**Kick-off: mini stepper for the home**

People who want stair-climbing exercise in a small flat have no room for a machine with handlebars. We will make a mini stepper for them: a low trainer with two pedals that the user stands on and treads down in turn. Plan for 60,000 a year.

What it has to do:

- Carry a user of 100 kg, with the whole weight on either pedal. One and a half times that load must leave no permanent set.
- Lift one pedal as the other sinks, both through the same travel.
- Give a longest step of at least 160 mm at the heel. The user can shorten it to 120 mm or less by hand, without tools, and the setting must hold while stepping.
- Let the weight down smoothly at one step a second, for sessions of up to 15 minutes. No stroke may end in a hard knock.
- Take up no more than 450 x 330 mm of floor at any setting, and weigh no more than 8.5 kg, so that one person can put it away.
- Count steps and show the count to the user standing on it. It runs on its own battery, which a child must not be able to reach without a tool.
- Offer a fixing on each side for an elastic arm band that pulls with up to 150 N.
- Stand on hard floors and carpet indoors without slipping or marking them.

We are a tube-working and welding shop with plastics moulding. Tube comes in stock sizes, and no piece of frame tube should need more than two machining set-ups.

**Design reasoning**

**What 100 kg does to a pedal**

I take 1,000 N at mid-tread, about 188 mm behind the pedals' pivot, and 1,500 N for the overload. Whatever links the pedals works on a much shorter lever than the foot, so it sees several times the user's weight. The frame must also pass the load back to its rear feet. With 288 mm between front and rear floor tubes, the rear one pushes up with 1,000 x 188 / 288 = 650 N.

**Making one pedal lift the other**

Return springs would lift each pedal, but wouldn't tie it to the other. A rocking beam between the arms would. Its ends swing across the planes in which the arms move, however, so each link would need a ball joint at both ends. A wire rope bends instead. It runs from a crank under one arm, half a turn round a pulley behind the post, to the other crank.

With the arms level the rope's lever is about 55 mm. If the whole weight hung on the rope, it would carry 1,000 x 188 / 55 = 3.4 kN. In use it only balances one foot against the other, which takes about half of that. The swaged eyes are proof-loaded to 6 kN. The rope is 5 mm, coated to 6, and its centre runs on an 88 mm circle, over 17 rope diameters. Each crank's front is bent 11 degrees, so that its eye points at the pulley's rim.

**Setting the step from one knob**

Movable stops under the arms would need two settings that agree. Moving the pulley changes both pedals at once. Its fork has a square stem that slides in a guide through the post, and the rope pulls the stem against the tip of an M12 bolt in the knob. Screwing the knob in pushes the pulley back and raises the upper pedal.

The thread climbs at only 2.9 degrees, well under its friction angle, so it locks itself. The stem touches the bolt with a 4 mm pip, whose small radius gives little torque to drag the bolt round.

**Where the work goes**

About 700 N over a 60 mm damper stroke is 42 J a step, or 42 W at one step a second. Because the pedals are linked, one double-acting damper could brake both. But 15 minutes puts 38 kJ into it. With 0.7 kg of metal and 60 ml of oil, a damper stores about 0.42 kJ/K, so a single one would warm by some 90 K before losses. Two share the heat at under 50 K each, so there is one under each arm, where it adds no width.

Pressing the rod in shuts two disc valves and forces the oil through a 1 mm hole. On the way up the discs lift and the liner refills. A rubber bumper on each arm meets the rear tube while the damper still has 5.3 mm left.

**A frame that passes over the pulley**

A level rail between the floor tubes, as deep as the 38 mm spine, would reach 41 mm above the floor. The pulley's rear edge hangs at about 36 mm, so the two would collide. The spine therefore slopes from the rear tube up to the post at 25 degrees, over the pulley.

It is 25 x 38 x 2 box tube. At the post it bends with 650 N x 258 mm = 168 N m, or 73 MPa over its 2,300 mm³ section modulus. Weight on one pedal only also twists it, by about 650 N x 88 mm = 57 N m, which is 17 MPa of shear in the closed section. Two gussets, one under each side wall, spread this into the 60 x 2.5 post.

**Axle, arms and pedals**

One 25 x 5 axle in S355 runs through the post. With the rope's 3.4 kN at most 36 mm from the post and the weight 58 mm from it, the moment is 135 N m, or about 100 MPa. Each arm turns on two acetal bushes in a 75 mm sleeve, and the foot's centre line falls between them, so the arm doesn't tip on the axle.

The arms are 40 x 25 x 2 box tube. At the sleeve's notch they see 1,000 N x 169 mm, which is 90 MPa. The pedals are ABS, 104 mm wide. They overhang the arm by 32 mm a side, carried by cross ribs 12 mm apart.

**Counter, bands and feet**

A magnet on one arm passes about 3 mm from a reed sensor on the post. The display sits in the top of the post, facing the user. Its coin cell, not drawn yet, will lie behind a back held by three screws. A loop of 4 mm wire on each sleeve takes an arm band. Soft TPE caps lift the floor tubes 3 mm clear and grip the floor.

The low pedal ends about 35 mm behind the rear tube. On four feet alone, full weight on its last 25 mm would tip the stepper backward and could throw the user. Two stubs of the axle's 25 x 5 tube are therefore welded behind the rear tube, and their heel caps reach 20 mm past the pedal's end. The whole weight on a cap's tip bends a stub with 1,000 N x 40 mm, or 30 MPa. The heel caps hang 1 mm off the floor, so that the stepper doesn't rock on six feet.

**Making 60,000 a year**

- Frame tubes are sawn from stock. Post, spine, arms and rear stubs are then notched, and post and arms drilled.
- Lugs, gussets, cranks, fork and valve discs are stamped, so they are flat or simply bent. Sleeves go between their cheeks with 0.5 mm of play, which the bolt pulls up.
- Guide, stem and damper base are cold-formed; axle, damper rod and cover are turned.
- Piston, foot valve, rod guide and rope bush are sintered, with ports along the axis.
- Frame and arms are MIG welded in jigs and powder coated before any plastic is fitted.
- Plastics are injection moulded with draft. Bushes hold by a short straight land and crush ribs, so their seats need no fine tolerance.

The rope with its eyes, pulley bearing, seals, fasteners, circlips, magnet, sensor, display and cell are bought.

**Putting it together**

Weld and coat the frame, arms and fork. Fit foot caps, heel caps and sensor, then bushes, bumper and pedal on each arm, and the magnet on one. Each arm goes on the axle after its spacer, and a washer, circlip and dome cap follow.

Lay the rope through the fork, bolt in the pulley and slide the stem home. Bolt on the rope's eyes, lifting one pedal to slacken the rope for the second. Screw in the knob, bolt in the filled dampers, then plug in the counter and press it into the post.

**Check against the memo**

- **100 kg on either pedal: to be tested.** The axle, arm and spine sums are far below yield. At the gussets' weld toes I estimate about 180 MPa in S355. The first sample must also be loaded toward the heel, which strains the frame more, and the toes' fatigue worked out, as each step twists the spine the other way.
- **1.5 times the load without set: missed** toward the heel. At mid-tread the skin at those toes reaches an estimated 270 MPa. S235 would yield there, so post, spine and gussets are of S355. But the toes reach even 355 MPa with the load 188 x 355 / 270 = 247 mm behind the pivot, and the pedal runs on to 326, where they would see 270 x 326 / 188 = 468 MPa. The gussets must grow until that falls by about a third, and their size, between the guide below them and the fork behind, has yet to be worked out. A sample goes to 1,500 N, toward the heel as well. The arms, of S235, see 90 x 1.5 x 307 / 169 / 2 = 123 MPa at the notch there, as the rope takes half the load at most.
- **Pedals opposite, same travel: met** over the stroke. Within it they aren't in step: at the ends of the longest step one moves about 0.7 times as fast as the other, as the crank levers are then 41 and 59 mm.
- **Step: met.** About 185 mm (at least 160 asked) with the knob fully in, and 105 mm (at most 120) with it 6 mm further out.
- **Setting holds while stepping: to be tested.** If the whole weight hung on the rope, the pip would carry 6.8 kN on 12.6 mm², about 540 MPa. Soft C10C would bed in, so the stem's tip must be case-hardened.
- **Smooth lowering for 15 minutes: missed** as drawn, and still to be tested once changed. The dampers will be hot to touch. A 100 kg user who puts the whole weight on each pedal in turn sinks about 105 mm at mid-tread on the longest step, which is 105 J a step, two and a half times the figure above. In 15 minutes that is 94 kJ into 2 x 0.42 kJ/K, some 110 K before losses, too hot for skin, for NBR seals and for eye bushes of acetal. The seals are therefore of FKM, and the eye bushes of PA46, which still bears load at 20 + 110 = 130 °C. The nylon ring in each piston's lock nut is good only to 120 °C, and a lost nut would let the pedal drop, so all-metal lock nuts must take their place. Each damper also needs a vented guard, whose room under the arm has yet to be worked out. Beneath the shell's low end there are under 4 mm to the floor, so thicker foot and heel caps must lift the frame by about 8 mm to let the guard in.
- **No hard knock: to be tested.** I estimate that about 3 mm of damper stroke remains with the bumper squashed by a 100 kg user.
- **Floor space: met.** About 419 mm long over knob and heel caps, 424 at the shortest step, and 292 mm wide over the foot caps, within 450 x 330.
- **Mass: met** only as drawn, 7.5 kg. The damper guards, larger gussets and thicker caps may together add up to 0.9 kg. That makes 8.4 kg of the 8.5 allowed, too close for a guess, so they must be drawn and weighed.
- **Count: to be tested,** as the magnet's field at the reed isn't proved. Below about 65 mm of heel travel the magnet no longer crosses the reed's middle, and steps may go uncounted. So the stem's square shoulder meets the end of its socket in the guide once the knob is 7 mm out from its full depth, at about 105 - 80 / 6 = 92 mm. Further turns only free the knob.
- **Battery: not shown yet.** The back needs a screwdriver, but the cell and its holder have still to be drawn in the 6.9 mm between board and back.
- **Arm bands: to be tested.** A sideways 150 N gives 150 x 15 / 12.6 = 179 MPa in the two legs of the loop, under the 235 MPa yield. But it may return at every step, and the fatigue of their welds isn't worked out. Wire of 5 mm would halve the stress.
- **No slipping or marking: to be tested.**
- **Stock tube, two set-ups: met.** Post, spine, arms and axle need two each, the rear stubs one, and the floor tubes are only sawn.

One weak spot remains open: at short steps the dampers use little of their stroke, at the shortest about 36 of 73 mm. A bleed hole that lowers the weight smoothly at both settings has yet to be worked out.

The model that follows doesn't yet have the larger gussets, the all-metal piston nuts, the damper guards, the thicker caps that let the guards in, the hardened stem tip, the cell with its holder and a bleed hole that suits both settings. All seven hold up its release.

design.py (build123d, millimetres) builds the pieces and their assembly, and ends with product, the parts list, where each made piece names the folder of its shop programs. Its other words: bodies: what moves as one, the first standing still; joins: how the copies of a body hold; joints: a tree, each at 0 in the pose drawn; holds_by: the pair that keeps a setting, or hand, or load; flexible: thin and springy; stops: copies that meet at the end of a range; loops: pins that close a linkage; couples: gears, screws, belts and cables; followers: pushed along until they touch; cables: drawn only; order: each copy with the way it comes from, and how far; show: about six seconds of the product at work; comes_out: pulls right out; carries: the load of its use; yearly: how many are made in a year; spec: the ratings, loads, sizes and flows of such a product. Part 1 of 2:

FILE: design.py
"""Mini stepper: two pedals on one axle, linked by a wire rope, each braked by an oil damper."""
from math import acos, asin, atan2, cos, degrees, hypot, radians, sqrt, tan

from build123d import *


# Frame
TUBE_D, TUBE_WALL, TUBE_L, WHEELBASE = 38, 2, 284, 288
CAP_D, CAP_L, CAP_END, CAP_RIBS = 44, 31, 4, 12
TUBE_Z = CAP_D / 2
POST_D, POST_WALL, POST_FOOT, POST_TOP = 60, 2.5, 19, 172
SPINE_W, SPINE_H, SPINE_SLOPE, SPINE_SHORT = 25, 38, 25, 6
BOX_WALL, BOX_R = 2, 2.5  # of spine and arms
GUSSET_T, GUSSET_X, GUSSET_DROP, GUSSET_LEG, SPINE_FALL = 3, 9, 32, 52, tan(radians(SPINE_SLOPE))
GUSSET = [(0, -7, 1), (0, -GUSSET_DROP, 1), (GUSSET_LEG - 2, -GUSSET_LEG * SPINE_FALL - GUSSET_T, 1), (GUSSET_LEG, -GUSSET_LEG * SPINE_FALL, 1), (5, -5 * SPINE_FALL, 1)]
AXLE_D, AXLE_WALL, AXLE_L, AXLE_Z = 25, 5, 251, 137
STUB_START, STUB_L, HEEL_CAP_D, HEEL_CAP_L = 5, 55, 31, 28  # stubs of the axle's tube, behind the rear tube
STUB_Z = HEEL_CAP_D / 2 + 1  # their caps hang 1 above the floor
GROOVE_D, GROOVE_W = 23.9, 1.3  # for circlips DIN 471 25 x 1.2
SENSOR_Z, SENSOR_HOLE, SPARE_Z, SPARE_HOLE = 104, 8, 90, 9
WELD_GAP = 0.1
LAND, DRAFT, GRIP, CRUSH = 2.5, 0.015, 0.03, 0.3  # a moulded seat: its straight length, the slope beyond, and the interference a side of that land and of its ribs

# Arms: y runs back from the axle, z up from the middle of the arm
POSE = {1: -10.5, -1: 11.8}  # slope of the arm on the +x and on the -x side
ARM_X, ARM_W, ARM_H, ARM_L = 88, 40, 25, 316
SLEEVE_X, SLEEVE_L, SLEEVE_WALL = 43, 75, 3
BUSH_L, BUSH_FLANGE, BUSH_PLAY = 16, 1.5, 0.4
CRANK_T, CRANK_R, CRANK_HOLE, CRANK_FRONT, CRANK_REAR = 4, 12.5, (6, -59), (-11.5, -12), (62, -4)
CRANK_BEND, CRANK_TOE, CRANK_BEND_R = 17, 11, 4  # the front of the plate is bent outward, so that the rope's eye points at the pulley's rim
TAB_X, TAB_T, TAB_W, TAB_HOLE, TAB_HOLE_D = 45, 3, 21, (1, -35), 10
EYELET_WIRE, EYELET_R, EYELET_Z, EYELET_LEAN = 4, 7.5, 28.5, 8
BUMPER_D, BUMPER_H, BUMPER_Y, BUMPER_HOLE = 24, 16, 304, 8
SCREW_Y, SCREW_HOLE, BOSS_HOLE = (105, 261), 6, 12
M8_HOLE, M10_HOLE = 8.4, 10.5
GROOVE_X = SLEEVE_X + SLEEVE_L + BUSH_FLANGE + 1.5
ARM_START = 13
EYELET_SPLAY = degrees(asin(EYELET_R / EYELET_Z))
EYELET_FOOT = Vector(0, TUBE_D / 2).rotate(Axis.Z, -EYELET_SPLAY)
EYELET_LEG = EYELET_Z * cos(radians(EYELET_SPLAY)) - TUBE_D / 2
SPACER_X, SPACER_TIP = SLEEVE_X - BUSH_FLANGE - 0.2, 24
DOME_X, DOME_H, DOME_RIM, DOME_WALL = GROOVE_X + 0.1, 12, 2, 1.8
HOLDER_D, HOLDER_L, HOLDER_NECK, MAGNET, MAGNET_Z = 16, 9, TAB_T + 0.4, (12, 4), -8

# Pedal
PEDAL_W, PEDAL_FRONT, PEDAL_REAR, PEDAL_WALL = 104, 22, 326, 2.8
TREAD_Z, SKIRT_Z, SKIRT_FALL, TONGUE_Z, TONGUE_W, TOE_R, HEEL_R = 22, 9, 1.2, -16, 50, 36, 42
HOOD_Z, HOOD_R, HOOD_MID, HOOD_SIDE, CREST_R = 46, 23, 51, 70, 2
DIMPLE_D, DIMPLE_DEPTH, DIMPLE_PITCH, RIM_W, RIM_H = 7, 1.2, 12, 3, 0.5
RIB_T, RIB_FIRST, RIBS = 1.8, 81, 20  # one between each two rows of dimples

# Step-height adjuster: distances run back along the guide from the middle of the post
GUIDE_Z, GUIDE_SLOPE, GUIDE_D, GUIDE_FRONT, GUIDE_L = 84, 18, 20, -44, 80
GUIDE_THREAD, GUIDE_SOCKET, GUIDE_PLAY, KNOB_M, KNOB_PITCH, KNOB_BOLT_L, KNOB_HEAD = 32, 28, 0.3, 12, 1.75, 60, (18, 7.5)
KNOB_FACE, KNOB_H, KNOB_SIDE, KNOB_BOW, KNOB_LOBE, KNOB_SEAT, KNOB_IN = -69, 19, 19, 94, 9, 11, 2
STEM_W, STEM_R, STEM_PIP, STEM_NOSE, STEM_TIP = 12, 1.5, 4, 11, KNOB_FACE + KNOB_SEAT + KNOB_BOLT_L  # square, with a round nose and a crowned tip
PULLEY_AT, PULLEY_D, PULLEY_ROOT, PULLEY_RIM, PULLEY_HUB = 105, 100, 82, 16, 20
BEARING_D, BEARING_BORE, PULLEY_BUSH_D, PULLEY_BUSH_BORE, PULLEY_BUSH_L = 20, 14, 13.9, 10.4, PULLEY_HUB + 0.5  # for a sintered bearing ISO 2795
ROPE_D, ROPE_EYE_D, ROPE_EYE_T, ROPE_EYE_L, SWAGE_D = 6, 21, 6, 44, 9  # a wire rope of 5, coated to 6
ROPE_BUSH_D, ROPE_BUSH_L, ROPE_FLANGE, ROPE_WASHER = 14, 9, (18, 2), (20, 1.5)

# Fork and lugs, of strip; a sleeve goes in between their cheeks with play, which its bolt pulls up
STRIP_T, ENTRY_PLAY = 3, 0.5
FORK_GAP, FORK_W, FORK_HOLE, KEEPER_GAP, KEEPER_END = PULLEY_BUSH_L + ENTRY_PLAY, 30, PULLEY_D / 2 + 7, 1.5, 7
FORK_L, STEM_L = FORK_HOLE + PULLEY_D / 2 + KEEPER_GAP + STRIP_T, PULLEY_AT - FORK_HOLE - STEM_TIP
FOOT_PIVOT, ARM_PIVOT, LUG_GAP, LUG_R, LUG_HOLE = (49, 18), (235, -31), 24, 11, 8.6
LUG_HORNS, LUG_FOOT = ((15.5, 12.5), (8, -19)), (-16, 27, 4)  # front, rear and height of the upper lug's foot

# Damper: z runs up from the lower eye
EYE_D, EYE_WALL, EYE_L, EYE_FLANGE = 26, 3, 20, 1.5
EYE_SLEEVE_D, EYE_SLEEVE_WALL, EYE_SLEEVE_L = 14, 2.5, LUG_GAP - ENTRY_PLAY
SHELL_Z, SHELL_L, SHELL_WALL, SHELL_SEAT, LINER_D, LINER_WALL, LINER_Z, LINER_L = 21, 130, 1.5, (35.4, 10), 29, 2, 28, 112
LEAD_IN = (0.55, 2)  # the cone that takes a sealing ring into liner and shell
CRIMP_DEPTH, CRIMP_FLAT, CRIMP_L = 1.2, 2.5, 4
ROD_D, ROD_L, ROD_STEP, ROD_THREAD = 12, 109, 22, 13
PISTON_D, PISTON_BORE, PISTON_H, PISTON_HUB, PISTON_PORT, PISTON_PORT_R, PISTON_CHANNEL = 24.7, 8.1, 11, (11, 1.2), 2.5, 7.6, (2, 0.6)
DISC_D, DISC_HOLE, DISC_T, BLEED = 21, 11.3, 0.5, 1
FOOT_Z, FOOT_D, FOOT_FLATS, FOOT_SOCKET, FOOT_PORT, FOOT_CHANNEL = SHELL_Z + 2, 34.4, 32.2, 2.5, 6, (8, 1.2)
FLAP_D, FLAP_W, FLAP_ROOM = 27.4, 12, 1.2
HEAD_SPIGOT, HEAD_FLANGE, HEAD_BORE, HEAD_NOTCH, ROD_SEAL = 4, 2.5, 12.1, (2.5, 11), (18, 7)
SHELL_R, SEAT_R, LINER_R = TUBE_D / 2 - SHELL_WALL, SHELL_SEAT[0] / 2, LINER_D / 2 - LINER_WALL
SPIGOT_R, NECK_R = SEAT_R - 0.05, SEAT_R - CRIMP_DEPTH
BASE = [(0, EYE_D / 2), (8, EYE_D / 2, 1), (10, SHELL_Z - 5.5, 2), (TUBE_D / 2, SHELL_Z - 3.5, 3), (TUBE_D / 2, SHELL_Z), (FOOT_D / 2, SHELL_Z), (FOOT_D / 2, FOOT_Z), (0, FOOT_Z)]
# Cover: z from the underside of its rim, which stays clear of the shell's end; the grooves take O-rings of 2 mm cord, and a guide ring 4 wide
COVER_IN, COVER_RIM, COVER_BOSS, COVER_LIP = -9.5, 3, (24, 6.5), (14, 1.5)
SEAL_W, SEAL_DEPTH, SHELL_SEAL_Z, PISTON_SEAL_Z, BAND_W, BAND_Z = 2.7, 1.6, -6.7, 2.7, 4.1, 7.6
HEAD_Z, ROD_SEAL_Z = LINER_Z + LINER_L, COVER_BOSS[1] - COVER_LIP[1] - ROD_SEAL[1]
COVER_Z = HEAD_Z + HEAD_FLANGE - COVER_IN

# Counter: z runs up from the top of the post
BEZEL_D, BEZEL_H, CASE_WALL, CASE_DEPTH = 61, 4, 2, 15.5
WINDOW, WINDOW_Y, GLASS, GLASS_Z = (30, 24), -3.5, (34, 28, 2), 0.5
KEY, KEY_Y, KEY_TRAVEL, KEY_PLAY = (20, 5), 19.5, 0.3, 0.4
BOARD_D, BOARD_T, BOARD_Z, SWITCH_H = 50, 1.6, -5.5, 4.3
BOARD_SCREWS, BACK_SCREWS = ((-20.5, 4.5), (20.5, -8)), ((15.5, 15), (-15.5, 15), (0, -20.5))
STRIP_Y = [WINDOW_Y + s * (GLASS[1] / 2 - 1) for s in (-1, 1)]
POST_BORE, CEILING = POST_D / 2 - POST_WALL, BEZEL_H - CASE_WALL
CASE_R, BACK_R, KEY_BASE = POST_BORE - 0.4, BOARD_D / 2 + 0.5, CEILING - KEY_PLAY - 1
BACK_T, BACK_H, BACK_FLAT, NAIL_NOTCH = 1.5, CASE_DEPTH + BOARD_Z - BOARD_T, BACK_R - 1, (14, 1.4)
SOCKET_AT, SOCKET, PLUG, PLUG_Z = (4, 13), (8, 5, 6.6), (5.8, 3.6, 6.8), 1.8  # JST PH, two poles
LEDGE_Z, LEDGE_W, STRIP_SQUEEZE = GLASS_Z - GLASS[2] / 2, 2.2, 0.6  # the display's contacts lie under the ledges of its front plate
PAD = (GLASS[0], GLASS[1] - 4.2, 6)  # foam between the contact strips

UP = (Align.CENTER, Align.CENTER, Align.MIN)
DOWN = (Align.CENTER, Align.CENTER, Align.MAX)
CUT = Mode.SUBTRACT


def turned(outline):
    """Half section (r, z) revolved about z; a third number rounds that corner."""
    with BuildPart() as part:
        with BuildSketch(Plane.XZ):
            add(rounded(outline))
        revolve(axis=Axis.Z)
    return part.part


def rounded(outline):
    """Polygon (x, y); a third number rounds that corner."""
    with BuildSketch() as sketch:
        Polygon(*[p[:2] for p in outline], align=None)
        for x, y, *radius in outline:
            if radius:
                fillet(sketch.vertices().sort_by_distance((x, y, 0))[0], *radius)
    return Face(sketch.face().outer_wire()) if sketch.face().normal_at().Z > 0 else -sketch.face()


def groove(r, root, z, width=SEAL_W):
    """Four corners of a ring's groove about z, for a half section."""
    return [(r, z - width / 2), (root, z - width / 2), (root, z + width / 2), (r, z + width / 2)]


def tangent(point, centre, radius, side):
    """Where a line from the point touches a circle."""
    ray = Vector(point) - Vector(centre)
    return tuple(Vector(centre) + ray.normalized().rotate(Axis.Z, side * degrees(acos(radius / ray.length))) * radius)[:2]


def make_tube(d, wall, length):
    with BuildPart() as tube:
        with BuildSketch():
            Circle(d / 2)
            Circle(d / 2 - wall, mode=CUT)
        extrude(amount=length)
    return tube.part


def box_tube(w, h, start, end):
    with BuildPart() as tube:
        with BuildSketch(Plane.XZ.offset(-start)):
            RectangleRounded(w, h, BOX_R)
            RectangleRounded(w - 2 * BOX_WALL, h - 2 * BOX_WALL, BOX_R - BOX_WALL, mode=CUT)
        extrude(amount=start - end)
    return tube.part


# ---- Frame; the weld beads are left off

def make_floor_tube():
    return make_tube(TUBE_D, TUBE_WALL, TUBE_L)


def make_post():
    with BuildPart() as post:
        with Locations((0, 0, POST_FOOT)):
            add(make_tube(POST_D, POST_WALL, POST_TOP - POST_FOOT))
        with BuildSketch(Plane.YZ):
            with Locations((0, TUBE_Z - TUBE_D / 2)):
                SlotCenterToCenter(TUBE_D, TUBE_D, rotation=90)
            with Locations((0, AXLE_Z)):
                Circle(AXLE_D / 2 + WELD_GAP)
        extrude(amount=POST_D, both=True, mode=CUT)
        with BuildSketch(Plane.YZ):
            for z, d in ((SENSOR_Z, SENSOR_HOLE), (SPARE_Z, SPARE_HOLE)):
                with Locations((0, z)):
                    Circle(d / 2)
        extrude(amount=POST_D, mode=CUT)
        with Locations((0, 0, GUIDE_Z)):
            Cylinder(GUIDE_D / 2 + WELD_GAP, 2 * POST_D, rotation=(90 - GUIDE_SLOPE, 0, 0), mode=CUT)
    return post.part


def make_spine():
    """Origin on the axis of the rear tube; notched for that tube and for the post."""
    with BuildPart() as spine:
        add(box_tube(SPINE_W, SPINE_H, -WHEELBASE - 10, -SPINE_SHORT))
        Cylinder(TUBE_D / 2, 2 * SPINE_W, rotation=(0, 90, 0), mode=CUT)
        with Locations(Rot(SPINE_SLOPE, 0, 0) * Pos(0, -WHEELBASE, 0)):
            Cylinder(POST_D / 2, POST_TOP, align=UP, mode=CUT)
    return spine.part


def make_gusset():
    """One under each side wall of the spine, against the post, welded from outside and round both ends; its corner is cut off to clear their weld."""
    with BuildPart() as gusset:
        with BuildSketch():
            add(rounded(GUSSET))
        extrude(amount=GUSSET_T)
    return gusset.part


def make_axle():
    r, bore, root = AXLE_D / 2, AXLE_D / 2 - AXLE_WALL, GROOVE_D / 2
    half = [(r, GROOVE_X), (root, GROOVE_X), (root, GROOVE_X + GROOVE_W), (r, GROOVE_X + GROOVE_W),
            (r, AXLE_L / 2 - 1), (r - 0.6, AXLE_L / 2), (bore, AXLE_L / 2)]
    return turned(half + [(x, -z) for x, z in half[::-1]])


def make_guide():
    """Tapped for the knob's bolt at the front; behind that a square socket, greased, keeps the stem from rolling, and its end stops the stem's shoulder at the shortest step."""
    r, bore = GUIDE_D / 2, (STEM_W + GUIDE_PLAY) / 2
    with BuildPart() as guide:
        add(turned([(KNOB_M / 2, 0), (r, 0, 0.5), (r, GUIDE_L, 0.5), (bore - 0.05, GUIDE_L), (bore - 0.05, GUIDE_THREAD), (KNOB_M / 2, GUIDE_THREAD)]))
        with BuildSketch(Plane.XY.offset(GUIDE_L)):
            RectangleRounded(2 * bore, 2 * bore, STEM_R)
        extrude(amount=-GUIDE_SOCKET, mode=CUT)
    return guide.part


def make_lower_lug():
    """Origin on the axis of the front tube; it reaches well round that, to spread the damper's thrust."""
    pin, (upper, lower) = (FOOT_PIVOT[0], FOOT_PIVOT[1] - TUBE_Z), LUG_HORNS
    top = pin[1] + LUG_R
    with BuildPart() as lug:
        with BuildSketch():
            add(rounded([(0, 0), lower, tangent(lower, pin, LUG_R, 1), (pin[0], top), (pin[0] / 2, top, 15), upper]))
            Circle(TUBE_D / 2, mode=CUT)
            with Locations(pin):
                Circle(LUG_R)
                Circle(LUG_HOLE / 2, mode=CUT)
        extrude(amount=STRIP_T / 2, both=True)
    return lug.part


def make_foot_cap():
    """Soft, and stretched over the tube; its mouth lies on z = 0."""
    r, bore, seat = CAP_D / 2, TUBE_D / 2, CAP_L - CAP_END
    with BuildPart() as cap:
        with BuildSketch():
            Circle(r)
            with PolarLocations(r + 1.3, CAP_RIBS, 180 / CAP_RIBS):
                Rectangle(4.6, 5.6, mode=CUT)
            Circle(r - 0.8)
        extrude(amount=CAP_L, taper=0.6)
        add(turned([(r + 1, CAP_L - 1.6), (r + 1, CAP_L), (r - 3.4, CAP_L), (r - 2.6, CAP_L - 1)]), mode=CUT)
        with Locations((0, 0, CAP_L)):
            Cone(13, 13.5, 1.5, align=DOWN, mode=CUT)
        add(turned([(0, 0), (bore + 0.5, 0), (bore - 0.1, 1), (bore - 0.4, seat), (0, seat)]), mode=CUT)
    return cap.part


def make_rear_stub():
    """z runs back from under the axis of the rear tube, for which it is notched."""
    with BuildPart() as stub:
        with Locations((0, 0, STUB_START)):
            add(make_tube(AXLE_D, AXLE_WALL, STUB_L - STUB_START))
        with Locations((0, STUB_Z - TUBE_Z, 0)):
            Cylinder(TUBE_D / 2, 2 * AXLE_D, rotation=(0, 90, 0), mode=CUT)
    return stub.part


def make_heel_cap():
    """Soft, and stretched over the stub; its mouth lies on z = 0."""
    r, bore, seat = HEEL_CAP_D / 2, AXLE_D / 2, HEEL_CAP_L - CAP_END
    return turned([(bore + 0.5, 0), (r, 0), (r, HEEL_CAP_L, 1.5), (0, HEEL_CAP_L), (0, seat), (bore - 0.4, seat), (bore - 0.1, 1)])


# ---- Arms

def make_sleeve():
    return make_tube(TUBE_D, SLEEVE_WALL, SLEEVE_L)


def make_arm_tube():
    with BuildPart() as arm:
        add(box_tube(ARM_W, ARM_H, ARM_START, ARM_L))
        Cylinder(TUBE_D / 2, 2 * ARM_W, rotation=(0, 90, 0), mode=CUT)
        with Locations(*[(0, y) for y in SCREW_Y]):
            Cylinder(BOSS_HOLE / 2, ARM_H, align=UP, mode=CUT)
            Cylinder(SCREW_HOLE / 2, ARM_H, align=DOWN, mode=CUT)
        with Locations((0, BUMPER_Y)):
            Hole(BUMPER_HOLE / 2)
    return arm.part


def crank_halves():
    """The flat before and behind the bend. The rear one laps the side of the arm; the notch is a little wide, as it meets the sleeve askew."""
    heel = (CRANK_REAR[0], -ARM_H / 2)
    with BuildSketch() as flat:
        Polygon(CRANK_FRONT, tangent(CRANK_FRONT, CRANK_HOLE, CRANK_R, 1), tangent(heel, CRANK_HOLE, CRANK_R, -1), heel, CRANK_REAR, (0, CRANK_REAR[1]), align=None)
        with Locations((1, 0)):
            SlotCenterToCenter(2, TUBE_D + WELD_GAP, mode=CUT)
        with Locations(CRANK_HOLE):
            Circle(CRANK_R)
            Circle(M8_HOLE / 2, mode=CUT)
    return [split(flat.face(), Plane.YZ.offset(CRANK_BEND), keep=keep).face() for keep in (Keep.BOTTOM, Keep.TOP)]


def toe(side):
    """How the bend moves the front of a crank."""
    centre = Pos(CRANK_BEND, 0, side * (CRANK_BEND_R + CRANK_T / 2))
    return centre * Rot(0, side * CRANK_TOE, 0) * centre.inverse()


def make_crank(side):
    front, rear = crank_halves()
    with BuildPart() as crank:
        extrude(rear, amount=CRANK_T / 2, both=True)
        revolve(crank.faces().sort_by(Axis.X)[0], Axis((CRANK_BEND, 0, side * (CRANK_BEND_R + CRANK_T / 2)), (0, side, 0)), CRANK_TOE)
        extrude(toe(side) * front, amount=CRANK_T / 2, both=True)
    return crank.part


def make_magnet_tab():
    with BuildPart() as tab:
        with BuildSketch():
            with Locations(TAB_HOLE):
                Circle(TAB_W / 2)
                Rectangle(TAB_W, -TAB_HOLE[1] - 10, align=(Align.CENTER, Align.MIN))
                Circle(TAB_HOLE_D / 2, mode=CUT)
            Circle(TUBE_D / 2, mode=CUT)
        extrude(amount=TAB_T)
    return tab.part


def make_eyelet():
    """A wire loop whose legs stand square on the sleeve."""
    with BuildPart() as eyelet:
        with BuildLine() as path:
            leg = PolarLine(EYELET_FOOT, EYELET_LEG, 90 - EYELET_SPLAY)
            loop = JernArc(leg @ 1, leg % 1, EYELET_R, 180 + 2 * EYELET_SPLAY)
            PolarLine(loop @ 1, EYELET_LEG, direction=loop % 1)
        with BuildSketch(Plane(leg @ 0, z_dir=leg % 0)):
            Circle(EYELET_WIRE / 2)
        sweep(path=path.wire())
    return eyelet.part


def make_upper_lug():
    """Origin on its hole; its long foot stands close to a side wall of the arm."""
    top, (front, rear, high) = -ARM_PIVOT[1] - ARM_H / 2, LUG_FOOT
    with BuildPart() as lug:
        with BuildSketch():
            add(rounded([(LUG_R, 0), (LUG_R, top - high, 8), (rear, top - high, 2), (rear, top), (front, top), (front, top - high, 1.5), (-LUG_R, top - high - 2, 4), (-LUG_R, 0)]))
            Circle(LUG_R)
            Circle(LUG_HOLE / 2, mode=CUT)
        extrude(amount=STRIP_T / 2, both=True)
    return lug.part

def ribbed_bush(seat, bore, length, rim, flange):
    """Radii of its seat, bore and flange; the seat crushes its ribs. The bore is narrowest half way along."""
    r, half = seat + GRIP, length / 2
    with BuildPart() as bush:
        add(turned([(bore + DRAFT * (half + flange), -flange), (rim, -flange), (rim, 0), (r, 0), (r, LAND),
                    (r - DRAFT * (length - LAND), length - 1), (r - 0.6, length), (bore + DRAFT * half, length), (bore, half)]))
        with PolarLocations(seat + CRUSH - 1, 12):
            Cone(1, 0.7, length - 1.5, align=UP)
    return bush.part


def make_pivot_bush():
    return ribbed_bush(TUBE_D / 2 - SLEEVE_WALL, (AXLE_D + BUSH_PLAY) / 2, BUSH_L, TUBE_D / 2, BUSH_FLANGE)


def make_spacer():
    """z runs out from the middle of the post, which lies along x; hollow over the axle's weld."""
    r, bore = TUBE_D / 2, AXLE_D / 2 + 0.2
    with BuildPart() as spacer:
        add(turned([(r - 2.4, SPACER_TIP), (r, SPACER_TIP), (r - 0.3, SPACER_X), (bore, SPACER_X), (bore, SPACER_X - 2.5), (r - 2.7, SPACER_X - 2.5, 1)]))
        Cylinder(POST_D / 2 + 0.1, 2 * TUBE_D, rotation=(0, 90, 0), mode=CUT)
    return spacer.part


def make_dome_cap():
    r, plug, top = TUBE_D / 2, AXLE_D / 2 - AXLE_WALL, DOME_H - 2.8
    with BuildPart() as dome:
        with BuildSketch(Plane.XZ):
            for inset, mode in ((0, Mode.ADD), (DOME_WALL, CUT)):
                with BuildLine():
                    rim = Polyline((0, DOME_H - inset), (0, 0), (r - inset, 0), (r - inset - 0.1, DOME_RIM))
                    TangentArc(rim @ 0, rim @ 1, tangent=(1, 0))
                make_face(mode=mode)
        revolve(axis=Axis.Z)
        add(turned([(plug - 1.7, -6), (plug - 0.8, -6), (plug - 0.3, -5), (plug, top), (plug - 1.9, top + 0.6)]))  # plug in the axle, with crush ribs
        with Locations((0, 0, top)), PolarLocations(plug + CRUSH - 0.9, 8):
            Cone(0.5, 1, top + 4.5, align=DOWN)
    return dome.part


def make_bumper():
    """Of 70 Shore A, so that it stops the arm before the damper closes. z runs down from the arm."""
    r, neck, barb = BUMPER_D / 2, BUMPER_HOLE / 2, 0.4 - BOX_WALL
    return turned([(0, -6), (neck - 1.2, -6), (neck + 0.6, barb - 0.8), (neck + 0.6, barb), (neck, barb), (neck, 0),
                   (r + 0.3, 0), (r, BUMPER_H, 1.5), (5, BUMPER_H), (4.5, 5, 2), (0, 5)])

def make_magnet_holder():
    """A cup that the magnet snaps into, with a split, barbed peg; the tab lies on z = 0."""
    r, neck, seat, floor = HOLDER_D / 2, TAB_HOLE_D / 2 - 0.05, MAGNET[0] / 2 + 0.02, MAGNET_Z + MAGNET[1]
    with BuildPart() as holder:
        add(turned([(0, -2), (seat - 0.8, -2), (seat - 0.7, floor), (seat, floor), (seat + 0.05, MAGNET_Z + 0.2), (seat - 0.3, MAGNET_Z - 0.2), (seat, -HOLDER_L), (r - 0.2, -HOLDER_L),
                    (r, 0), (neck, 0), (neck, HOLDER_NECK), (neck + 0.4, HOLDER_NECK), (neck + 0.4, HOLDER_NECK + 0.4), (neck - 0.3, TAB_T + 3), (neck - 0.95, TAB_T + 3), (neck - 1.05, 0), (0, 0)]))
        with BuildSketch():
            with PolarLocations(0, 2, 45, 180):
                Rectangle(HOLDER_D, 1.8)
        extrude(amount=TAB_T + 3, taper=-2, mode=CUT)
    return holder.part


# ---- Pedal

def pedal_plan(inset):
    w, front, rear = PEDAL_W / 2 - inset, PEDAL_FRONT + inset, PEDAL_REAR - inset
    return rounded([(-w, front, TOE_R - inset), (w, front, TOE_R - inset), (w, rear, HEEL_R - inset), (-w, rear, HEEL_R - inset)])


def tread_plan(grow):
    """All that lies behind the toe hood."""
    sag = HOOD_SIDE - HOOD_MID
    radius = ((PEDAL_W / 2) ** 2 + sag**2) / (2 * sag)
    with BuildSketch() as tread:
        with Locations((0, HOOD_MID + radius + PEDAL_REAR / 2)):
            SlotCenterToCenter(PEDAL_REAR, 2 * (radius + grow), rotation=90)
    return tread.face()


def pedal_body(inset):
    """The pedal as a solid block, or, with a wall's inset, the room inside it."""
    with BuildPart() as body:
        with BuildSketch(Plane.XY.offset(TONGUE_Z - 1)):
            add(pedal_plan(inset - 0.6))
        extrude(amount=HOOD_Z - TONGUE_Z + 1 - inset, taper=1)
        fillet(body.edges().group_by(Axis.Z)[-1], HOOD_R - inset)
        with BuildSketch(Plane.XY.offset(TREAD_Z - inset - RIM_H * bool(inset))):
            add(tread_plan(inset))
        extrude(amount=HOOD_Z, taper=-3, mode=CUT)
        if not inset:
            toe_wall = body.faces().sort_by_distance((0, HOOD_MID, (TREAD_Z + HOOD_Z) / 2))[0]
            fillet([edge for edge in toe_wall.edges() if edge.center().Z > TREAD_Z + 0.3], CREST_R)
    return body.part


def pedal_underside():
    """All that lies under the skirt's edge: it falls toward the heel, clears the arm and leaves a tongue over the arm's end."""
    w, tongue = ARM_W / 2 + 0.4, TONGUE_W / 2
    with BuildPart() as under:
        with Locations(Pos(0, PEDAL_FRONT, SKIRT_Z) * Rot(-SKIRT_FALL, 0, 0)):
            Box(3 * PEDAL_W, 3 * PEDAL_REAR, 80, align=DOWN)
        with BuildSketch(Plane.XZ.offset(-PEDAL_REAR + HEEL_R)):
            Polygon((-tongue, TONGUE_Z), (tongue, TONGUE_Z), (tongue + 18, SKIRT_Z), (-tongue - 18, SKIRT_Z), align=None)
        extrude(amount=-PEDAL_REAR, mode=CUT)
        with BuildSketch(Plane.XZ.offset(-PEDAL_FRONT - TOE_R)):
            Polygon((-w - 1, 0), (w + 1, 0), (w, ARM_H / 2 + 0.3), (-w, ARM_H / 2 + 0.3), align=None)
        extrude(amount=PEDAL_REAR / 2)
    return under.part


def tread_field(inset):
    with BuildSketch() as field:
        add(pedal_plan(inset))
        add(tread_plan(-inset), mode=Mode.INTERSECT)
    return field.face()


def pedal_ribs(top):
    """They bear on the arm and carry the tread's overhang."""
    with BuildPart() as ribs:
        with BuildSketch(Plane.XY.offset(ARM_H / 2)):
            with Locations(*[(0, RIB_FIRST + k * DIMPLE_PITCH) for k in range(RIBS)]):
                Rectangle(PEDAL_W, RIB_T)
            with GridLocations(ARM_W / 2 - 4, 0, 3, 1):
                Rectangle(RIB_T, 2 * PEDAL_REAR)
        extrude(amount=top - ARM_H / 2, taper=-1)
        with BuildSketch():
            add(tread_field(PEDAL_WALL / 2))
        extrude(amount=HOOD_Z, taper=1, mode=Mode.INTERSECT)
    return ribs.part


def make_pedal():
    floor, arm_top = TREAD_Z - RIM_H, ARM_H / 2
    ceiling, ball = floor - PEDAL_WALL, (DIMPLE_D**2 / 4 + DIMPLE_DEPTH**2) / (2 * DIMPLE_DEPTH)
    field = tread_field(RIM_W + DIMPLE_D / 2 + 0.3)
    grid = [((i - 3.5) * DIMPLE_PITCH, HOOD_MID + j * DIMPLE_PITCH) for i in range(8) for j in range(23)]
    dimple = Solid.make_sphere(ball, angle1=-90, angle2=-45)
    with BuildPart() as pedal:
        add(pedal_body(0))
        add(pedal_body(PEDAL_WALL), mode=CUT)
        add(pedal_underside(), mode=CUT)
        with BuildSketch(Plane.XY.offset(floor)):
            add(tread_field(RIM_W))
        extrude(amount=1, mode=CUT)
        add(pedal_ribs(ceiling + 0.5))
        with Locations(*[(0, y) for y in SCREW_Y]):  # bosses that reach through to the arm's floor
            Cylinder(4, ceiling, align=UP, mode=CUT)
            add(turned([(2.35, BOX_WALL - arm_top), (5.1, BOX_WALL - arm_top), (5.5, ceiling), (2.05, ceiling)]))
        with Locations(*[(x, y, floor - DIMPLE_DEPTH + ball) for x, y in grid if field.is_inside((x, y))]):
            add(dimple, mode=CUT)
    return pedal.part


# ---- Step-height adjuster: the knob's bolt pushes stem, fork and pulley back against the pull of the rope

def make_fork():
    """Its back lies on z = 0, its holes run along y. The upper leg runs on and is bent down behind the pulley, where it keeps a slack rope in the groove."""
    with BuildPart() as fork:
        with BuildSketch(Plane.YZ):
            with Locations((0, FORK_L / 2)):
                RectangleRounded(FORK_GAP + 2 * STRIP_T, FORK_L, 2 * STRIP_T)
                RectangleRounded(FORK_GAP, FORK_L - 2 * STRIP_T, STRIP_T, mode=CUT)
        extrude(amount=FORK_W / 2, both=True)
        with BuildSketch(Plane.XZ.offset(-KEEPER_END)):
            with Locations((0, FORK_HOLE)):
                Rectangle(FORK_W + 2, FORK_L, align=(Align.CENTER, Align.MIN))
                Circle(FORK_W / 2, mode=CUT)
        extrude(amount=-FORK_GAP, mode=CUT)
        fillet(fork.edges().filter_by(Axis.Z).group_by(Axis.Z)[-1], STRIP_T / 2)
        with Locations(Pos(0, 0, FORK_HOLE) * Rot(90, 0, 0)):
            Hole(M10_HOLE / 2)
    return fork.part


def stem_bar():
    r, nose = 0.7 * STEM_W, STEM_W / 2 - 0.05
    return turned([(0, 0), (STEM_PIP / 2, 0), (nose, 1.5, 2), (nose, STEM_NOSE), (r, STEM_NOSE + 2), (r, STEM_L), (0, STEM_L)])


def make_stem():
    """Only the pip of its tip bears on the knob's bolt, too small to drag it round."""
    with BuildPart() as stem:
        with BuildSketch():
            RectangleRounded(STEM_W, STEM_W, STEM_R)
        extrude(amount=STEM_L)
        add(stem_bar(), mode=Mode.INTERSECT)
    return stem.part


def make_pulley():
    r, root, rim, hub, bore = PULLEY_D / 2, PULLEY_ROOT / 2, PULLEY_RIM / 2, PULLEY_HUB / 2, BEARING_D / 2 - 0.04
    half = [(bore, LAND), (bore + 0.07, hub - 0.6), (bore + 0.4, hub), (bore + 3.3, hub), (bore + 3.6, 2, 1), (root - 3.2, 2, 1), (root - 2.6, rim - 2), (r - 1.5, rim), (r, rim - 0.8), (r, rim - 2.2), (root, 2.2, 3)]
    with BuildPart() as pulley:
        add(turned(half + [(p[0], -p[1], *p[2:]) for p in half[::-1]]))
        with BuildSketch():
            with PolarLocations((bore + root) / 2, 8):
                Rectangle(root - bore - 4, 2)
                Circle(4)
        extrude(amount=rim - 2.5, both=True, taper=1)
        with PolarLocations((bore + root) / 2, 8):
            Hole(2.2)
    return pulley.part


def make_pulley_bush():
    """The bolt clamps it in the fork, and the pulley's bearing turns on it."""
    return make_tube(PULLEY_BUSH_D, (PULLEY_BUSH_D - PULLEY_BUSH_BORE) / 2, PULLEY_BUSH_L)


def make_rope_bush():
    """Oil-filled. The bolt, tightened to 20 N m, clamps its flange on the crank's bare face, and the rope's eye swivels on it."""
    r, bore, (flange, thick) = ROPE_BUSH_D / 2, M8_HOLE / 2, ROPE_FLANGE
    return turned([(bore, 0), (flange / 2, 0), (flange / 2, thick), (r, thick), (r, ROPE_BUSH_L), (bore, ROPE_BUSH_L)])


def knob_plan(inset):
    """Three round lobes joined by bowed sides."""
    with BuildSketch() as plan:
        Circle(2 * KNOB_SIDE)
        for place in PolarLocations(KNOB_BOW - KNOB_SIDE, 3):
            with Locations(place):
                Circle(KNOB_BOW - inset, mode=Mode.INTERSECT)
        fillet(plan.vertices(), KNOB_LOBE - inset)
    return plan.face()


def knob_body():
    """Its face lies on z = 0; it is cored from behind."""
    hub = GUIDE_FRONT - KNOB_FACE - KNOB_IN
    with BuildPart() as knob:
        with BuildSketch():
            add(knob_plan(0.6))
        extrude(amount=KNOB_H, taper=-2)
        fillet(knob.edges().group_by(Axis.Z)[0], 2.5)
        with Locations((0, 0, 0.7 - 60)):
            Sphere(60, rotation=(0, 90, 0), mode=CUT)
        with BuildSketch(Plane.XY.offset(3)):
            add(knob_plan(3.2))
        extrude(amount=KNOB_H, taper=-2, mode=CUT)
        add(turned([(0, 2), (13.4, 2), (13, KNOB_SEAT + 3), (9.5, KNOB_SEAT + 3.5), (9, hub), (0, hub)]))
        with BuildSketch(Plane.XY.offset(2)):
            with PolarLocations(19, 3):
                Rectangle(13.4, 1.8)
        extrude(amount=KNOB_SEAT, taper=1)
    return knob.part


def make_knob():
    """Moulded over the head of a bolt."""
    with BuildPart() as knob:
        add(knob_body())
        with Locations(Pos(0, 0, KNOB_SEAT) * Rot(180, 0, 0)):
            add(make_hex_bolt(KNOB_M, KNOB_BOLT_L, *KNOB_HEAD), mode=CUT)
    return knob.part


# ---- Dampers, each with 60 ml of oil, and 17 ml of air between liner and shell. Going in, both discs shut and the oil must pass the bleed
# in the piston's disc (about 700 N at 60 mm/s); what the rod displaces leaves by the notches of the rod guide. Going out, both discs lift,
# and the liner refills through piston and foot valve. They grow hot: 15 minutes of use at a time

def make_damper_eye():
    return make_tube(EYE_D, EYE_WALL, EYE_L)


def make_eye_bush():
    return ribbed_bush(EYE_D / 2 - EYE_WALL, (EYE_SLEEVE_D + BUSH_PLAY) / 2, EYE_L / 2 - 0.5, EYE_D / 2 - 0.5, EYE_FLANGE)


def make_eye_sleeve():
    """The bolt clamps it between two lugs, and the bushes turn on it."""
    return make_tube(EYE_SLEEVE_D, EYE_SLEEVE_WALL, EYE_SLEEVE_L)


def make_damper_base():
    return turned(BASE)


def make_damper_shell(rolled=CRIMP_DEPTH):
    """Its mouth is bored for the cover's seal. After filling, it is rolled into the cover's neck, which clamps rod guide, liner and foot valve."""
    r, seat, neck = TUBE_D / 2, SHELL_L - SHELL_SEAT[1], COVER_Z - SHELL_Z
    return turned([(SHELL_R, 0), (SHELL_R, seat - 0.5), (SEAT_R, seat), (SEAT_R, neck - CRIMP_L), (SEAT_R - rolled, neck - CRIMP_FLAT), (SEAT_R - rolled + LEAD_IN[0], SHELL_L),
                   (r - rolled, SHELL_L), (r - rolled, neck - CRIMP_FLAT), (r, neck - CRIMP_L), (r, 0)])


def make_damper_liner():
    """Honed, and alike at both ends."""
    r, (wide, deep) = LINER_D / 2, LEAD_IN
    return turned([(r, 0), (r, LINER_L), (LINER_R + wide, LINER_L), (LINER_R, LINER_L - deep), (LINER_R, deep), (LINER_R + wide, 0)])


def make_foot_valve():
    """Pressed on the liner's foot; the oil comes past its flats and along the channel under it."""
    ledge, room, socket = LINER_Z - FOOT_Z, FLAP_D / 2 + 0.15, LINER_D / 2 - GRIP
    with BuildPart() as valve:
        add(turned([(FOOT_PORT / 2, 0), (FOOT_D / 2, 0), (FOOT_D / 2, ledge + FOOT_SOCKET), (socket + 0.5, ledge + FOOT_SOCKET), (socket + 0.2, ledge + FOOT_SOCKET - 0.5),
                    (socket, ledge + FOOT_SOCKET - 0.5), (socket, ledge), (room, ledge), (room, ledge - FLAP_ROOM), (FOOT_PORT / 2, ledge - FLAP_ROOM)]))
        Box(FOOT_FLATS, 2 * FOOT_D, FOOT_D, mode=Mode.INTERSECT)
        with BuildSketch():
            Rectangle(2 * FOOT_D, FOOT_CHANNEL[0])
        extrude(amount=FOOT_CHANNEL[1], taper=10, mode=CUT)
    return valve.part


def make_foot_disc():
    """It floats over the foot valve's port; its ends lie under the liner."""
    with BuildPart() as disc:
        with BuildSketch():
            Circle(FLAP_D / 2)
            Rectangle(2 * FLAP_D, FLAP_W, mode=Mode.INTERSECT)
        extrude(amount=DISC_T)
    return disc.part


def make_rod_guide():
    """The rod's bearing: its flange lies on the liner at z = 0, and its boss is pressed into the cover, behind the rod seal.
    That closes the reamed bore by nearly 0.04, and leaves 0.04 of play on the chromed rod."""
    bore, spigot, boss, top = HEAD_BORE / 2, LINER_R - 0.05, ROD_SEAL[0] / 2 + 0.02, COVER_Z + ROD_SEAL_Z - HEAD_Z
    with BuildPart() as guide:
        add(turned([(bore, -HEAD_SPIGOT), (spigot, -HEAD_SPIGOT), (spigot, 0), (LINER_D / 2, 0), (LINER_D / 2, HEAD_FLANGE), (boss, HEAD_FLANGE), (boss, top - 0.5), (boss - 0.2, top - 0.5), (boss - 0.5, top), (bore, top)]))
        with BuildSketch():
            with PolarLocations(HEAD_NOTCH[1] + LINER_R / 2, 2):
                SlotOverall(LINER_R, HEAD_NOTCH[0])
        extrude(amount=LINER_R, both=True, mode=CUT)
    return guide.part


def make_damper_cover():
    bore, lip, (boss, high) = ROD_SEAL[0] / 2, COVER_LIP[0] / 2, COVER_BOSS
    return turned([(bore + 0.4, COVER_IN), (SPIGOT_R - 0.3, COVER_IN), (SPIGOT_R, COVER_IN + 0.5), *groove(SPIGOT_R, SEAT_R - SEAL_DEPTH, SHELL_SEAL_Z),
                   (SPIGOT_R, -CRIMP_L), (NECK_R, -CRIMP_FLAT), (NECK_R, 0), (TUBE_D / 2, 0), (TUBE_D / 2, COVER_RIM, 2.5), (boss / 2, COVER_RIM, 1), (boss / 2, high, 1),
                   (lip, high), (lip, high - COVER_LIP[1]), (bore, high - COVER_LIP[1]), (bore, COVER_IN + 1.2)])


def make_damper_rod():
    """The piston's shoulder lies on z = 0; M8 at the tip."""
    r = ROD_D / 2
    return turned([(0, -ROD_STEP), (3.2, -ROD_STEP), (4, 0.8 - ROD_STEP), (4, 0), (r - 0.4, 0), (r, 1.2), (r, ROD_L), (0, ROD_L)])


def make_piston():
    """z runs down from the rod's shoulder; the valve disc floats on the hub, and a ring channel leads its bleed to the ports."""
    r, bore, root, (hub, lift), (wide, deep) = PISTON_D / 2, PISTON_BORE / 2, LINER_R - SEAL_DEPTH, PISTON_HUB, PISTON_CHANNEL
    channel = [(PISTON_PORT_R + k * wide, PISTON_H - z) for k, z in ((0.5, 0), (0.4, deep), (-0.4, deep), (-0.5, 0))]
    with BuildPart() as piston:
        add(turned([(bore, 0), (r, 0), *groove(r, root, PISTON_SEAL_Z), *groove(r, root, BAND_Z, BAND_W), (r, PISTON_H), *channel, (hub / 2, PISTON_H), (hub / 2, PISTON_H + lift), (bore, PISTON_H + lift)]))
        with PolarLocations(PISTON_PORT_R, 4, 45):
            Hole(PISTON_PORT / 2)
    return piston.part


def make_valve_disc():
    with BuildPart() as disc:
        add(make_tube(DISC_D, (DISC_D - DISC_HOLE) / 2, DISC_T))
        with Locations((PISTON_PORT_R, 0)):
            Hole(BLEED / 2)
    return disc.part


# ---- Counter. The magnet faces the reed pole-on, and the reed lies along its path, so the contact opens once in each stroke, as the magnet
# crosses its middle, near mid-stroke. To change the cell, the counter is lifted by the notch at its rear and unplugged, and its back is unscrewed

def make_counter_case():
    r = BEZEL_D / 2
    with BuildPart() as case:
        add(turned([(0, BEZEL_H), (r - 1, BEZEL_H), (r - 0.9, BEZEL_H - 1), (r - 0.1, BEZEL_H - 1.5), (r, 0), (CASE_R, 0), (CASE_R - 0.15, -CASE_DEPTH),
                    (BACK_R, -CASE_DEPTH), (BACK_R - 0.2, CEILING), (0, CEILING)]))
        with PolarLocations(POST_BORE + CRUSH - 1, 4, 45):  # ribs that grip the post's bore
            Cone(0.7, 1, CASE_DEPTH - 2, align=DOWN)
        with Locations((0, POST_BORE, 0)):
            Box(NAIL_NOTCH[0], r, NAIL_NOTCH[1], align=(Align.CENTER, Align.MIN, Align.MIN), mode=CUT)
        for x, y, top, taper, mode in ((3, -2, CEILING, -1, Mode.ADD), (-2, 3, CEILING, -1, Mode.ADD), (0.5, 0.5, GLASS_Z, 1, CUT)):  # nest of the display
            with BuildSketch(Plane.XY.offset(GLASS_Z - 3)):
                with Locations((0, WINDOW_Y)):
                    Rectangle(GLASS[0] + x, GLASS[1] + y)
            extrude(amount=top - GLASS_Z + 3, taper=taper, mode=mode)
        for z, taper in ((GLASS_Z, -3), (CEILING, -55)):
            with BuildSketch(Plane.XY.offset(z)):
                with Locations((0, WINDOW_Y)):
                    RectangleRounded(WINDOW[0] + 0.4 * (z > GLASS_Z), WINDOW[1] + 0.4 * (z > GLASS_Z), 1)
            extrude(amount=BEZEL_H, taper=taper, mode=CUT)
        with BuildSketch(Plane.XY.offset(CEILING)):
            with Locations((0, KEY_Y)):
                SlotOverall(KEY[0] + 0.5, KEY[1] + 0.5)
        extrude(amount=CASE_WALL, mode=CUT)
        with Locations(*BOARD_SCREWS, *BACK_SCREWS):
            add(turned([(0.9, BOARD_Z), (2.3, BOARD_Z), (2.45, CEILING), (0.8, CEILING)]))
    return case.part

def make_counter_back():
    """It lies in the case's mouth, with a window for the plug and a flat for the gate; its three cups stand on the board, and are screwed through it."""
    with BuildPart() as back:
        Cylinder(BACK_R - 0.25, BACK_T, align=UP)
        split(bisect_by=Plane.YZ.offset(BACK_FLAT), keep=Keep.BOTTOM)
        with Locations(*BACK_SCREWS):
            Cone(3.55, 3.4, BACK_H, align=UP)
            Cone(2.45, 2.3, BACK_H - BACK_T, align=UP, mode=CUT)
            Hole(1.2)
        with BuildSketch():
            with Locations(SOCKET_AT):
                RectangleRounded(PLUG[0] + 2, PLUG[1] + 2, 1)
        extrude(amount=BACK_T, mode=CUT)
    return back.part


def make_counter_key():
    """It rides on the switch's plunger, with play under the ceiling."""
    stem = KEY_BASE - BOARD_Z - SWITCH_H
    with BuildPart() as key:
        with BuildSketch(Plane.XY.offset(KEY_BASE)):
            SlotOverall(*KEY)
        extrude(amount=BEZEL_H + 1.5 - KEY_BASE, taper=1)
        fillet(key.edges().group_by(Axis.Z)[-1], 1)
        with BuildSketch(Plane.XY.offset(KEY_BASE)):  # flange and stem
            SlotOverall(KEY[0] + 2, KEY[1] + 2)
        extrude(amount=1)
        with Locations((0, 0, KEY_BASE)), GridLocations(12, 0, 2, 1):
            Box(5.5, 2.2, 3, align=UP, mode=CUT)
        with Locations((0, 0, BOARD_Z + SWITCH_H)):
            add(turned([(0, 0), (1.9, 0), (1.9, -0.3), (2.7, -0.3), (2.7, stem), (0, stem)]))
    return key.part


def make_display_pad():
    with BuildPart() as pad:
        Box(*PAD)
    return pad.part


def make_counter_board():
    with BuildPart() as board:
        Cylinder(BOARD_D / 2, BOARD_T, align=UP)
        with Locations(*BOARD_SCREWS, *BACK_SCREWS):
            Hole(1.2)
    return board.part


# ---- Bought parts

def hexagon(across, height):
    r, edge = across / 2, across * 0.062
    with BuildPart() as part:
        with BuildSketch():
            RegularPolygon(r, 6, major_radius=False)
        extrude(amount=height)
        add(turned([(0, 0), (r, 0), (r * 1.16, edge), (r * 1.16, height - edge), (r, height), (0, height)]), mode=Mode.INTERSECT)
    return part.part


def make_hex_bolt(d, length, across, head):
    with BuildPart() as bolt:
        add(hexagon(across, head))
        Cylinder(d / 2, length, align=DOWN)
    return bolt.part


def make_nut(d, across, height, collar):
    with BuildPart() as nut:
        add(hexagon(across, height))
        with Locations((0, 0, height)):
            Cone(across * 0.47, across * 0.4, collar, align=UP)
        Hole(d / 2)
    return nut.part

def make_button_screw(d, length):
    with BuildPart() as screw:
        add(turned([(0, -length), (d / 2 - 0.6, -length), (d / 2, 0.6 - length), (d / 2, 0), (0.875 * d, 0), (0.875 * d, 0.33 * d, 0.45 * d), (0.35 * d, 0.55 * d), (0, 0.55 * d)]))
        with BuildSketch(Plane.XY.offset(0.2 * d)):
            RegularPolygon(0.31 * d, 6, major_radius=False)
        extrude(amount=d, mode=CUT)
    return screw.part


def make_tapping_screw(d, length):
    with BuildPart() as screw:
        add(turned([(0, -length), (0.1 * d, -length), (d / 2, 0.8 * d - length), (d / 2, 0), (0.95 * d, 0), (0.95 * d, 0.48 * d), (0.63 * d, 0.83 * d), (0, 0.83 * d)]))
        with Locations((0, 0, 0.83 * d)), PolarLocations(0, 2, angular_range=180):
            Box(d, 0.2 * d, 0.4 * d, align=DOWN, mode=CUT)
    return screw.part


def make_circlip():
    with BuildPart() as clip:
        with BuildSketch():
            with Locations((-0.6, 0)):
                Circle(GROOVE_D / 2 + 2.4)
            with Locations((14, 0)), GridLocations(0, 6, 1, 2):
                Circle(2.1)
                Circle(1, mode=CUT)
            Circle(GROOVE_D / 2, mode=CUT)
            Rectangle(20, 1.5, align=(Align.MIN, Align.CENTER), mode=CUT)
        extrude(amount=1.2)
    return clip.part


def make_rope_eye():
    """Swaged on 32 mm of the bare rope, which leaves along y."""
    with BuildPart() as eye:
        Cylinder(ROPE_EYE_D / 2, ROPE_EYE_T, rotation=(0, 90, 0))
        with Locations(Rot(-90, 0, 0)):
            add(turned([(0, 8), (ROPE_EYE_T / 2 - 0.2, 8), (ROPE_EYE_T / 2 - 0.2, 10), (SWAGE_D / 2, 13), (SWAGE_D / 2, ROPE_EYE_L, 1), (0, ROPE_EYE_L)]))
        Cylinder(ROPE_BUSH_D / 2 + 0.2, ROPE_EYE_T, rotation=(0, 90, 0), mode=CUT)
    return eye.part


def make_rod_seal():
    """An oil lip toward the guide and a dust lip toward the air."""
    r, rod, high = ROD_SEAL[0] / 2, ROD_D / 2, ROD_SEAL[1]
    return turned([(r + 0.2, 0), (r + 0.2, high), (rod - 0.2, high), (rod + 0.6, high - 1.5), (rod + 0.6, 3), (rod - 0.3, 1), (rod + 0.3, 0.3), (rod + 1, 0.3), (rod + 1.4, 3), (r - 1, 0)])


def make_piston_band():
    with BuildPart() as band:
        add(make_tube(2 * LINER_R - 0.1, SEAL_DEPTH - 0.05, BAND_W - 0.1))
        Box(LINER_D, 1, LINER_D, align=(Align.MIN, Align.CENTER, Align.CENTER), mode=CUT)
    return band.part


def make_display():
    """Two plates of glass; its face lies on z = 0."""
    with BuildPart() as display:
        Box(GLASS[0], GLASS[1], GLASS[2] / 2, align=DOWN)
        Box(GLASS[0], GLASS[1] - 2 * LEDGE_W, GLASS[2], align=DOWN)
    return display.part


def make_socket():
    with BuildPart() as socket:
        Box(*SOCKET, align=DOWN)
        with Locations((0, 0, -PLUG_Z)):
            Box(PLUG[0] - 2 * GRIP, *PLUG[1:], align=DOWN, mode=CUT)
    return socket.part


def make_sensor():
    """A block that fits the post, with a split, barbed peg; z runs out from the middle of the post."""
    r, inside = SENSOR_HOLE / 2 - 0.05, POST_D / 2 - POST_WALL - 0.4
    with BuildPart() as sensor:
        with Locations((0, 0, POST_D / 2)):
            Box(15, 18, 8)
        Cylinder(POST_D / 2, 20, rotation=(0, 90, 0), mode=CUT)
        add(turned([(r - 1, inside - 3), (r - 0.5, inside - 3), (r + 0.4, inside - 0.5), (r + 0.4, inside), (r, inside), (r, POST_D / 2 + 1), (r - 1, POST_D / 2 + 1)]))
        with PolarLocations(0, 2, 45, 180):
            Box(SENSOR_HOLE + 1, 2, POST_D / 2, align=UP, mode=CUT)
    return sensor.part


# ---- Places

def across(side, x):
    """Origin at x on that side, z pointing outward."""
    return Pos(side * x, 0, 0) * Rot(0, side * 90, 0)


def inward(side, x):
    return across(side, x) * Rot(180, 0, 0)


def at(place, *point):
    return [round(v, 3) for v in (place * Pos(*point)).position]


def way(place, *point):
    return [round(a - b, 5) for a, b in zip((place * Pos(*point)).position, place.position)]


SIDES = (1, -1)
ARM = {s: Pos(0, 0, AXLE_Z) * Rot(POSE[s], 0, 0) for s in SIDES}
GUIDE = Pos(0, 0, GUIDE_Z) * Rot(-GUIDE_SLOPE, 0, 0)
ALONG_GUIDE = GUIDE * Rot(-90, 0, 0)
PULLEY = GUIDE * Pos(0, PULLEY_AT, 0)
COUNTER = Pos(0, 0, POST_TOP)
GUSSET_Y = sqrt((POST_D / 2) ** 2 - GUSSET_X**2)
GUSSET_Z = TUBE_Z + (WHEELBASE - GUSSET_Y) * SPINE_FALL - SPINE_H / 2 / cos(radians(SPINE_SLOPE))
FLAT = Plane.YZ.location  # a stamping's x and y along the product's y and z
CRANK = {s: ARM[s] * Pos(s * (ARM_X - ARM_W / 2 - CRANK_T / 2), 0, 0) * FLAT for s in SIDES}
LOW = Pos(0, *FOOT_PIVOT)
HIGH = {s: ARM[s] * Pos(0, *ARM_PIVOT) for s in SIDES}
SPAN = {s: HIGH[s].position - LOW.position for s in SIDES}
DAMPER = {s: Pos(s * ARM_X, 0, 0) * LOW * Rot(degrees(atan2(SPAN[s].Z, SPAN[s].Y)) - 90, 0, 0) for s in SIDES}
ROD = {s: DAMPER[s] * Pos(0, 0, SPAN[s].length - EYE_D / 2 - ROD_L) for s in SIDES}
PISTON = {s: ROD[s] * Rot(180, 0, 0) for s in SIDES}
COVER = {s: DAMPER[s] * Pos(0, 0, COVER_Z) for s in SIDES}
PINS = [(s, Pos(s * ARM_X, 0, 0) * pin) for s in SIDES for pin in (LOW, HIGH[s])]
LUG_X, LUG_FACE = [s * ARM_X + k * (LUG_GAP + STRIP_T) / 2 for s in SIDES for k in SIDES], LUG_GAP / 2 + STRIP_T
ROPE_R = (PULLEY_ROOT + ROPE_D) / 2 + 0.2
ROPE_PIN = {s: CRANK[s] * toe(s) * Pos(*CRANK_HOLE, -s * CRANK_T / 2) * FLAT.inverse() for s in SIDES}  # on the crank's inner face, x along the bolt
ROPE_RUN = {s: (ROPE_PIN[s].inverse() * PULLEY * Rot(0, 0, s * CRANK_TOE) * Pos(s * ROPE_R, 0, 0)).position for s in SIDES}
ROPE_EYE = {s: ROPE_PIN[s] * Pos(-s * (ROPE_BUSH_L + ROPE_FLANGE[1]) / 2, 0, 0) * Rot(degrees(atan2(ROPE_RUN[s].Z, ROPE_RUN[s].Y)), 0, 0) for s in SIDES}
BOARD_UNDER = COUNTER * Pos(0, 0, BOARD_Z - BOARD_T)

if __name__ == "__main__":
    floor_tube, foot_cap, lower_lug, upper_lug = make_floor_tube(), make_foot_cap(), make_lower_lug(), make_upper_lug()
    rear_stub, heel_cap = make_rear_stub(), make_heel_cap()
    gusset, sleeve, arm_tube, eyelet = make_gusset(), make_sleeve(), make_arm_tube(), make_eyelet()
    pivot_bush, spacer, dome_cap, bumper, pedal = make_pivot_bush(), make_spacer(), make_dome_cap(), make_bumper(), make_pedal()
    eye, eye_bush, eye_sleeve = make_damper_eye(), make_eye_bush(), make_eye_sleeve()
    base, shell, liner, foot_valve, foot_disc = make_damper_base(), make_damper_shell(), make_damper_liner(), make_foot_valve(), make_foot_disc()
    cover, rod_guide, rod, piston, disc = make_damper_cover(), make_rod_guide(), make_damper_rod(), make_piston(), make_valve_disc()
    rope_eye, rope_bush, circlip = make_rope_eye(), make_rope_bush(), make_circlip()
    washer, rope_washer, lock_nut = make_tube(16, 3.8, 1.6), make_tube(ROPE_WASHER[0], (ROPE_WASHER[0] - M8_HOLE) / 2, ROPE_WASHER[1]), make_nut(8, 13, 6.8, 2.4)
    damper_bolt, rope_bolt = make_button_screw(8, 45), make_button_screw(8, 30)
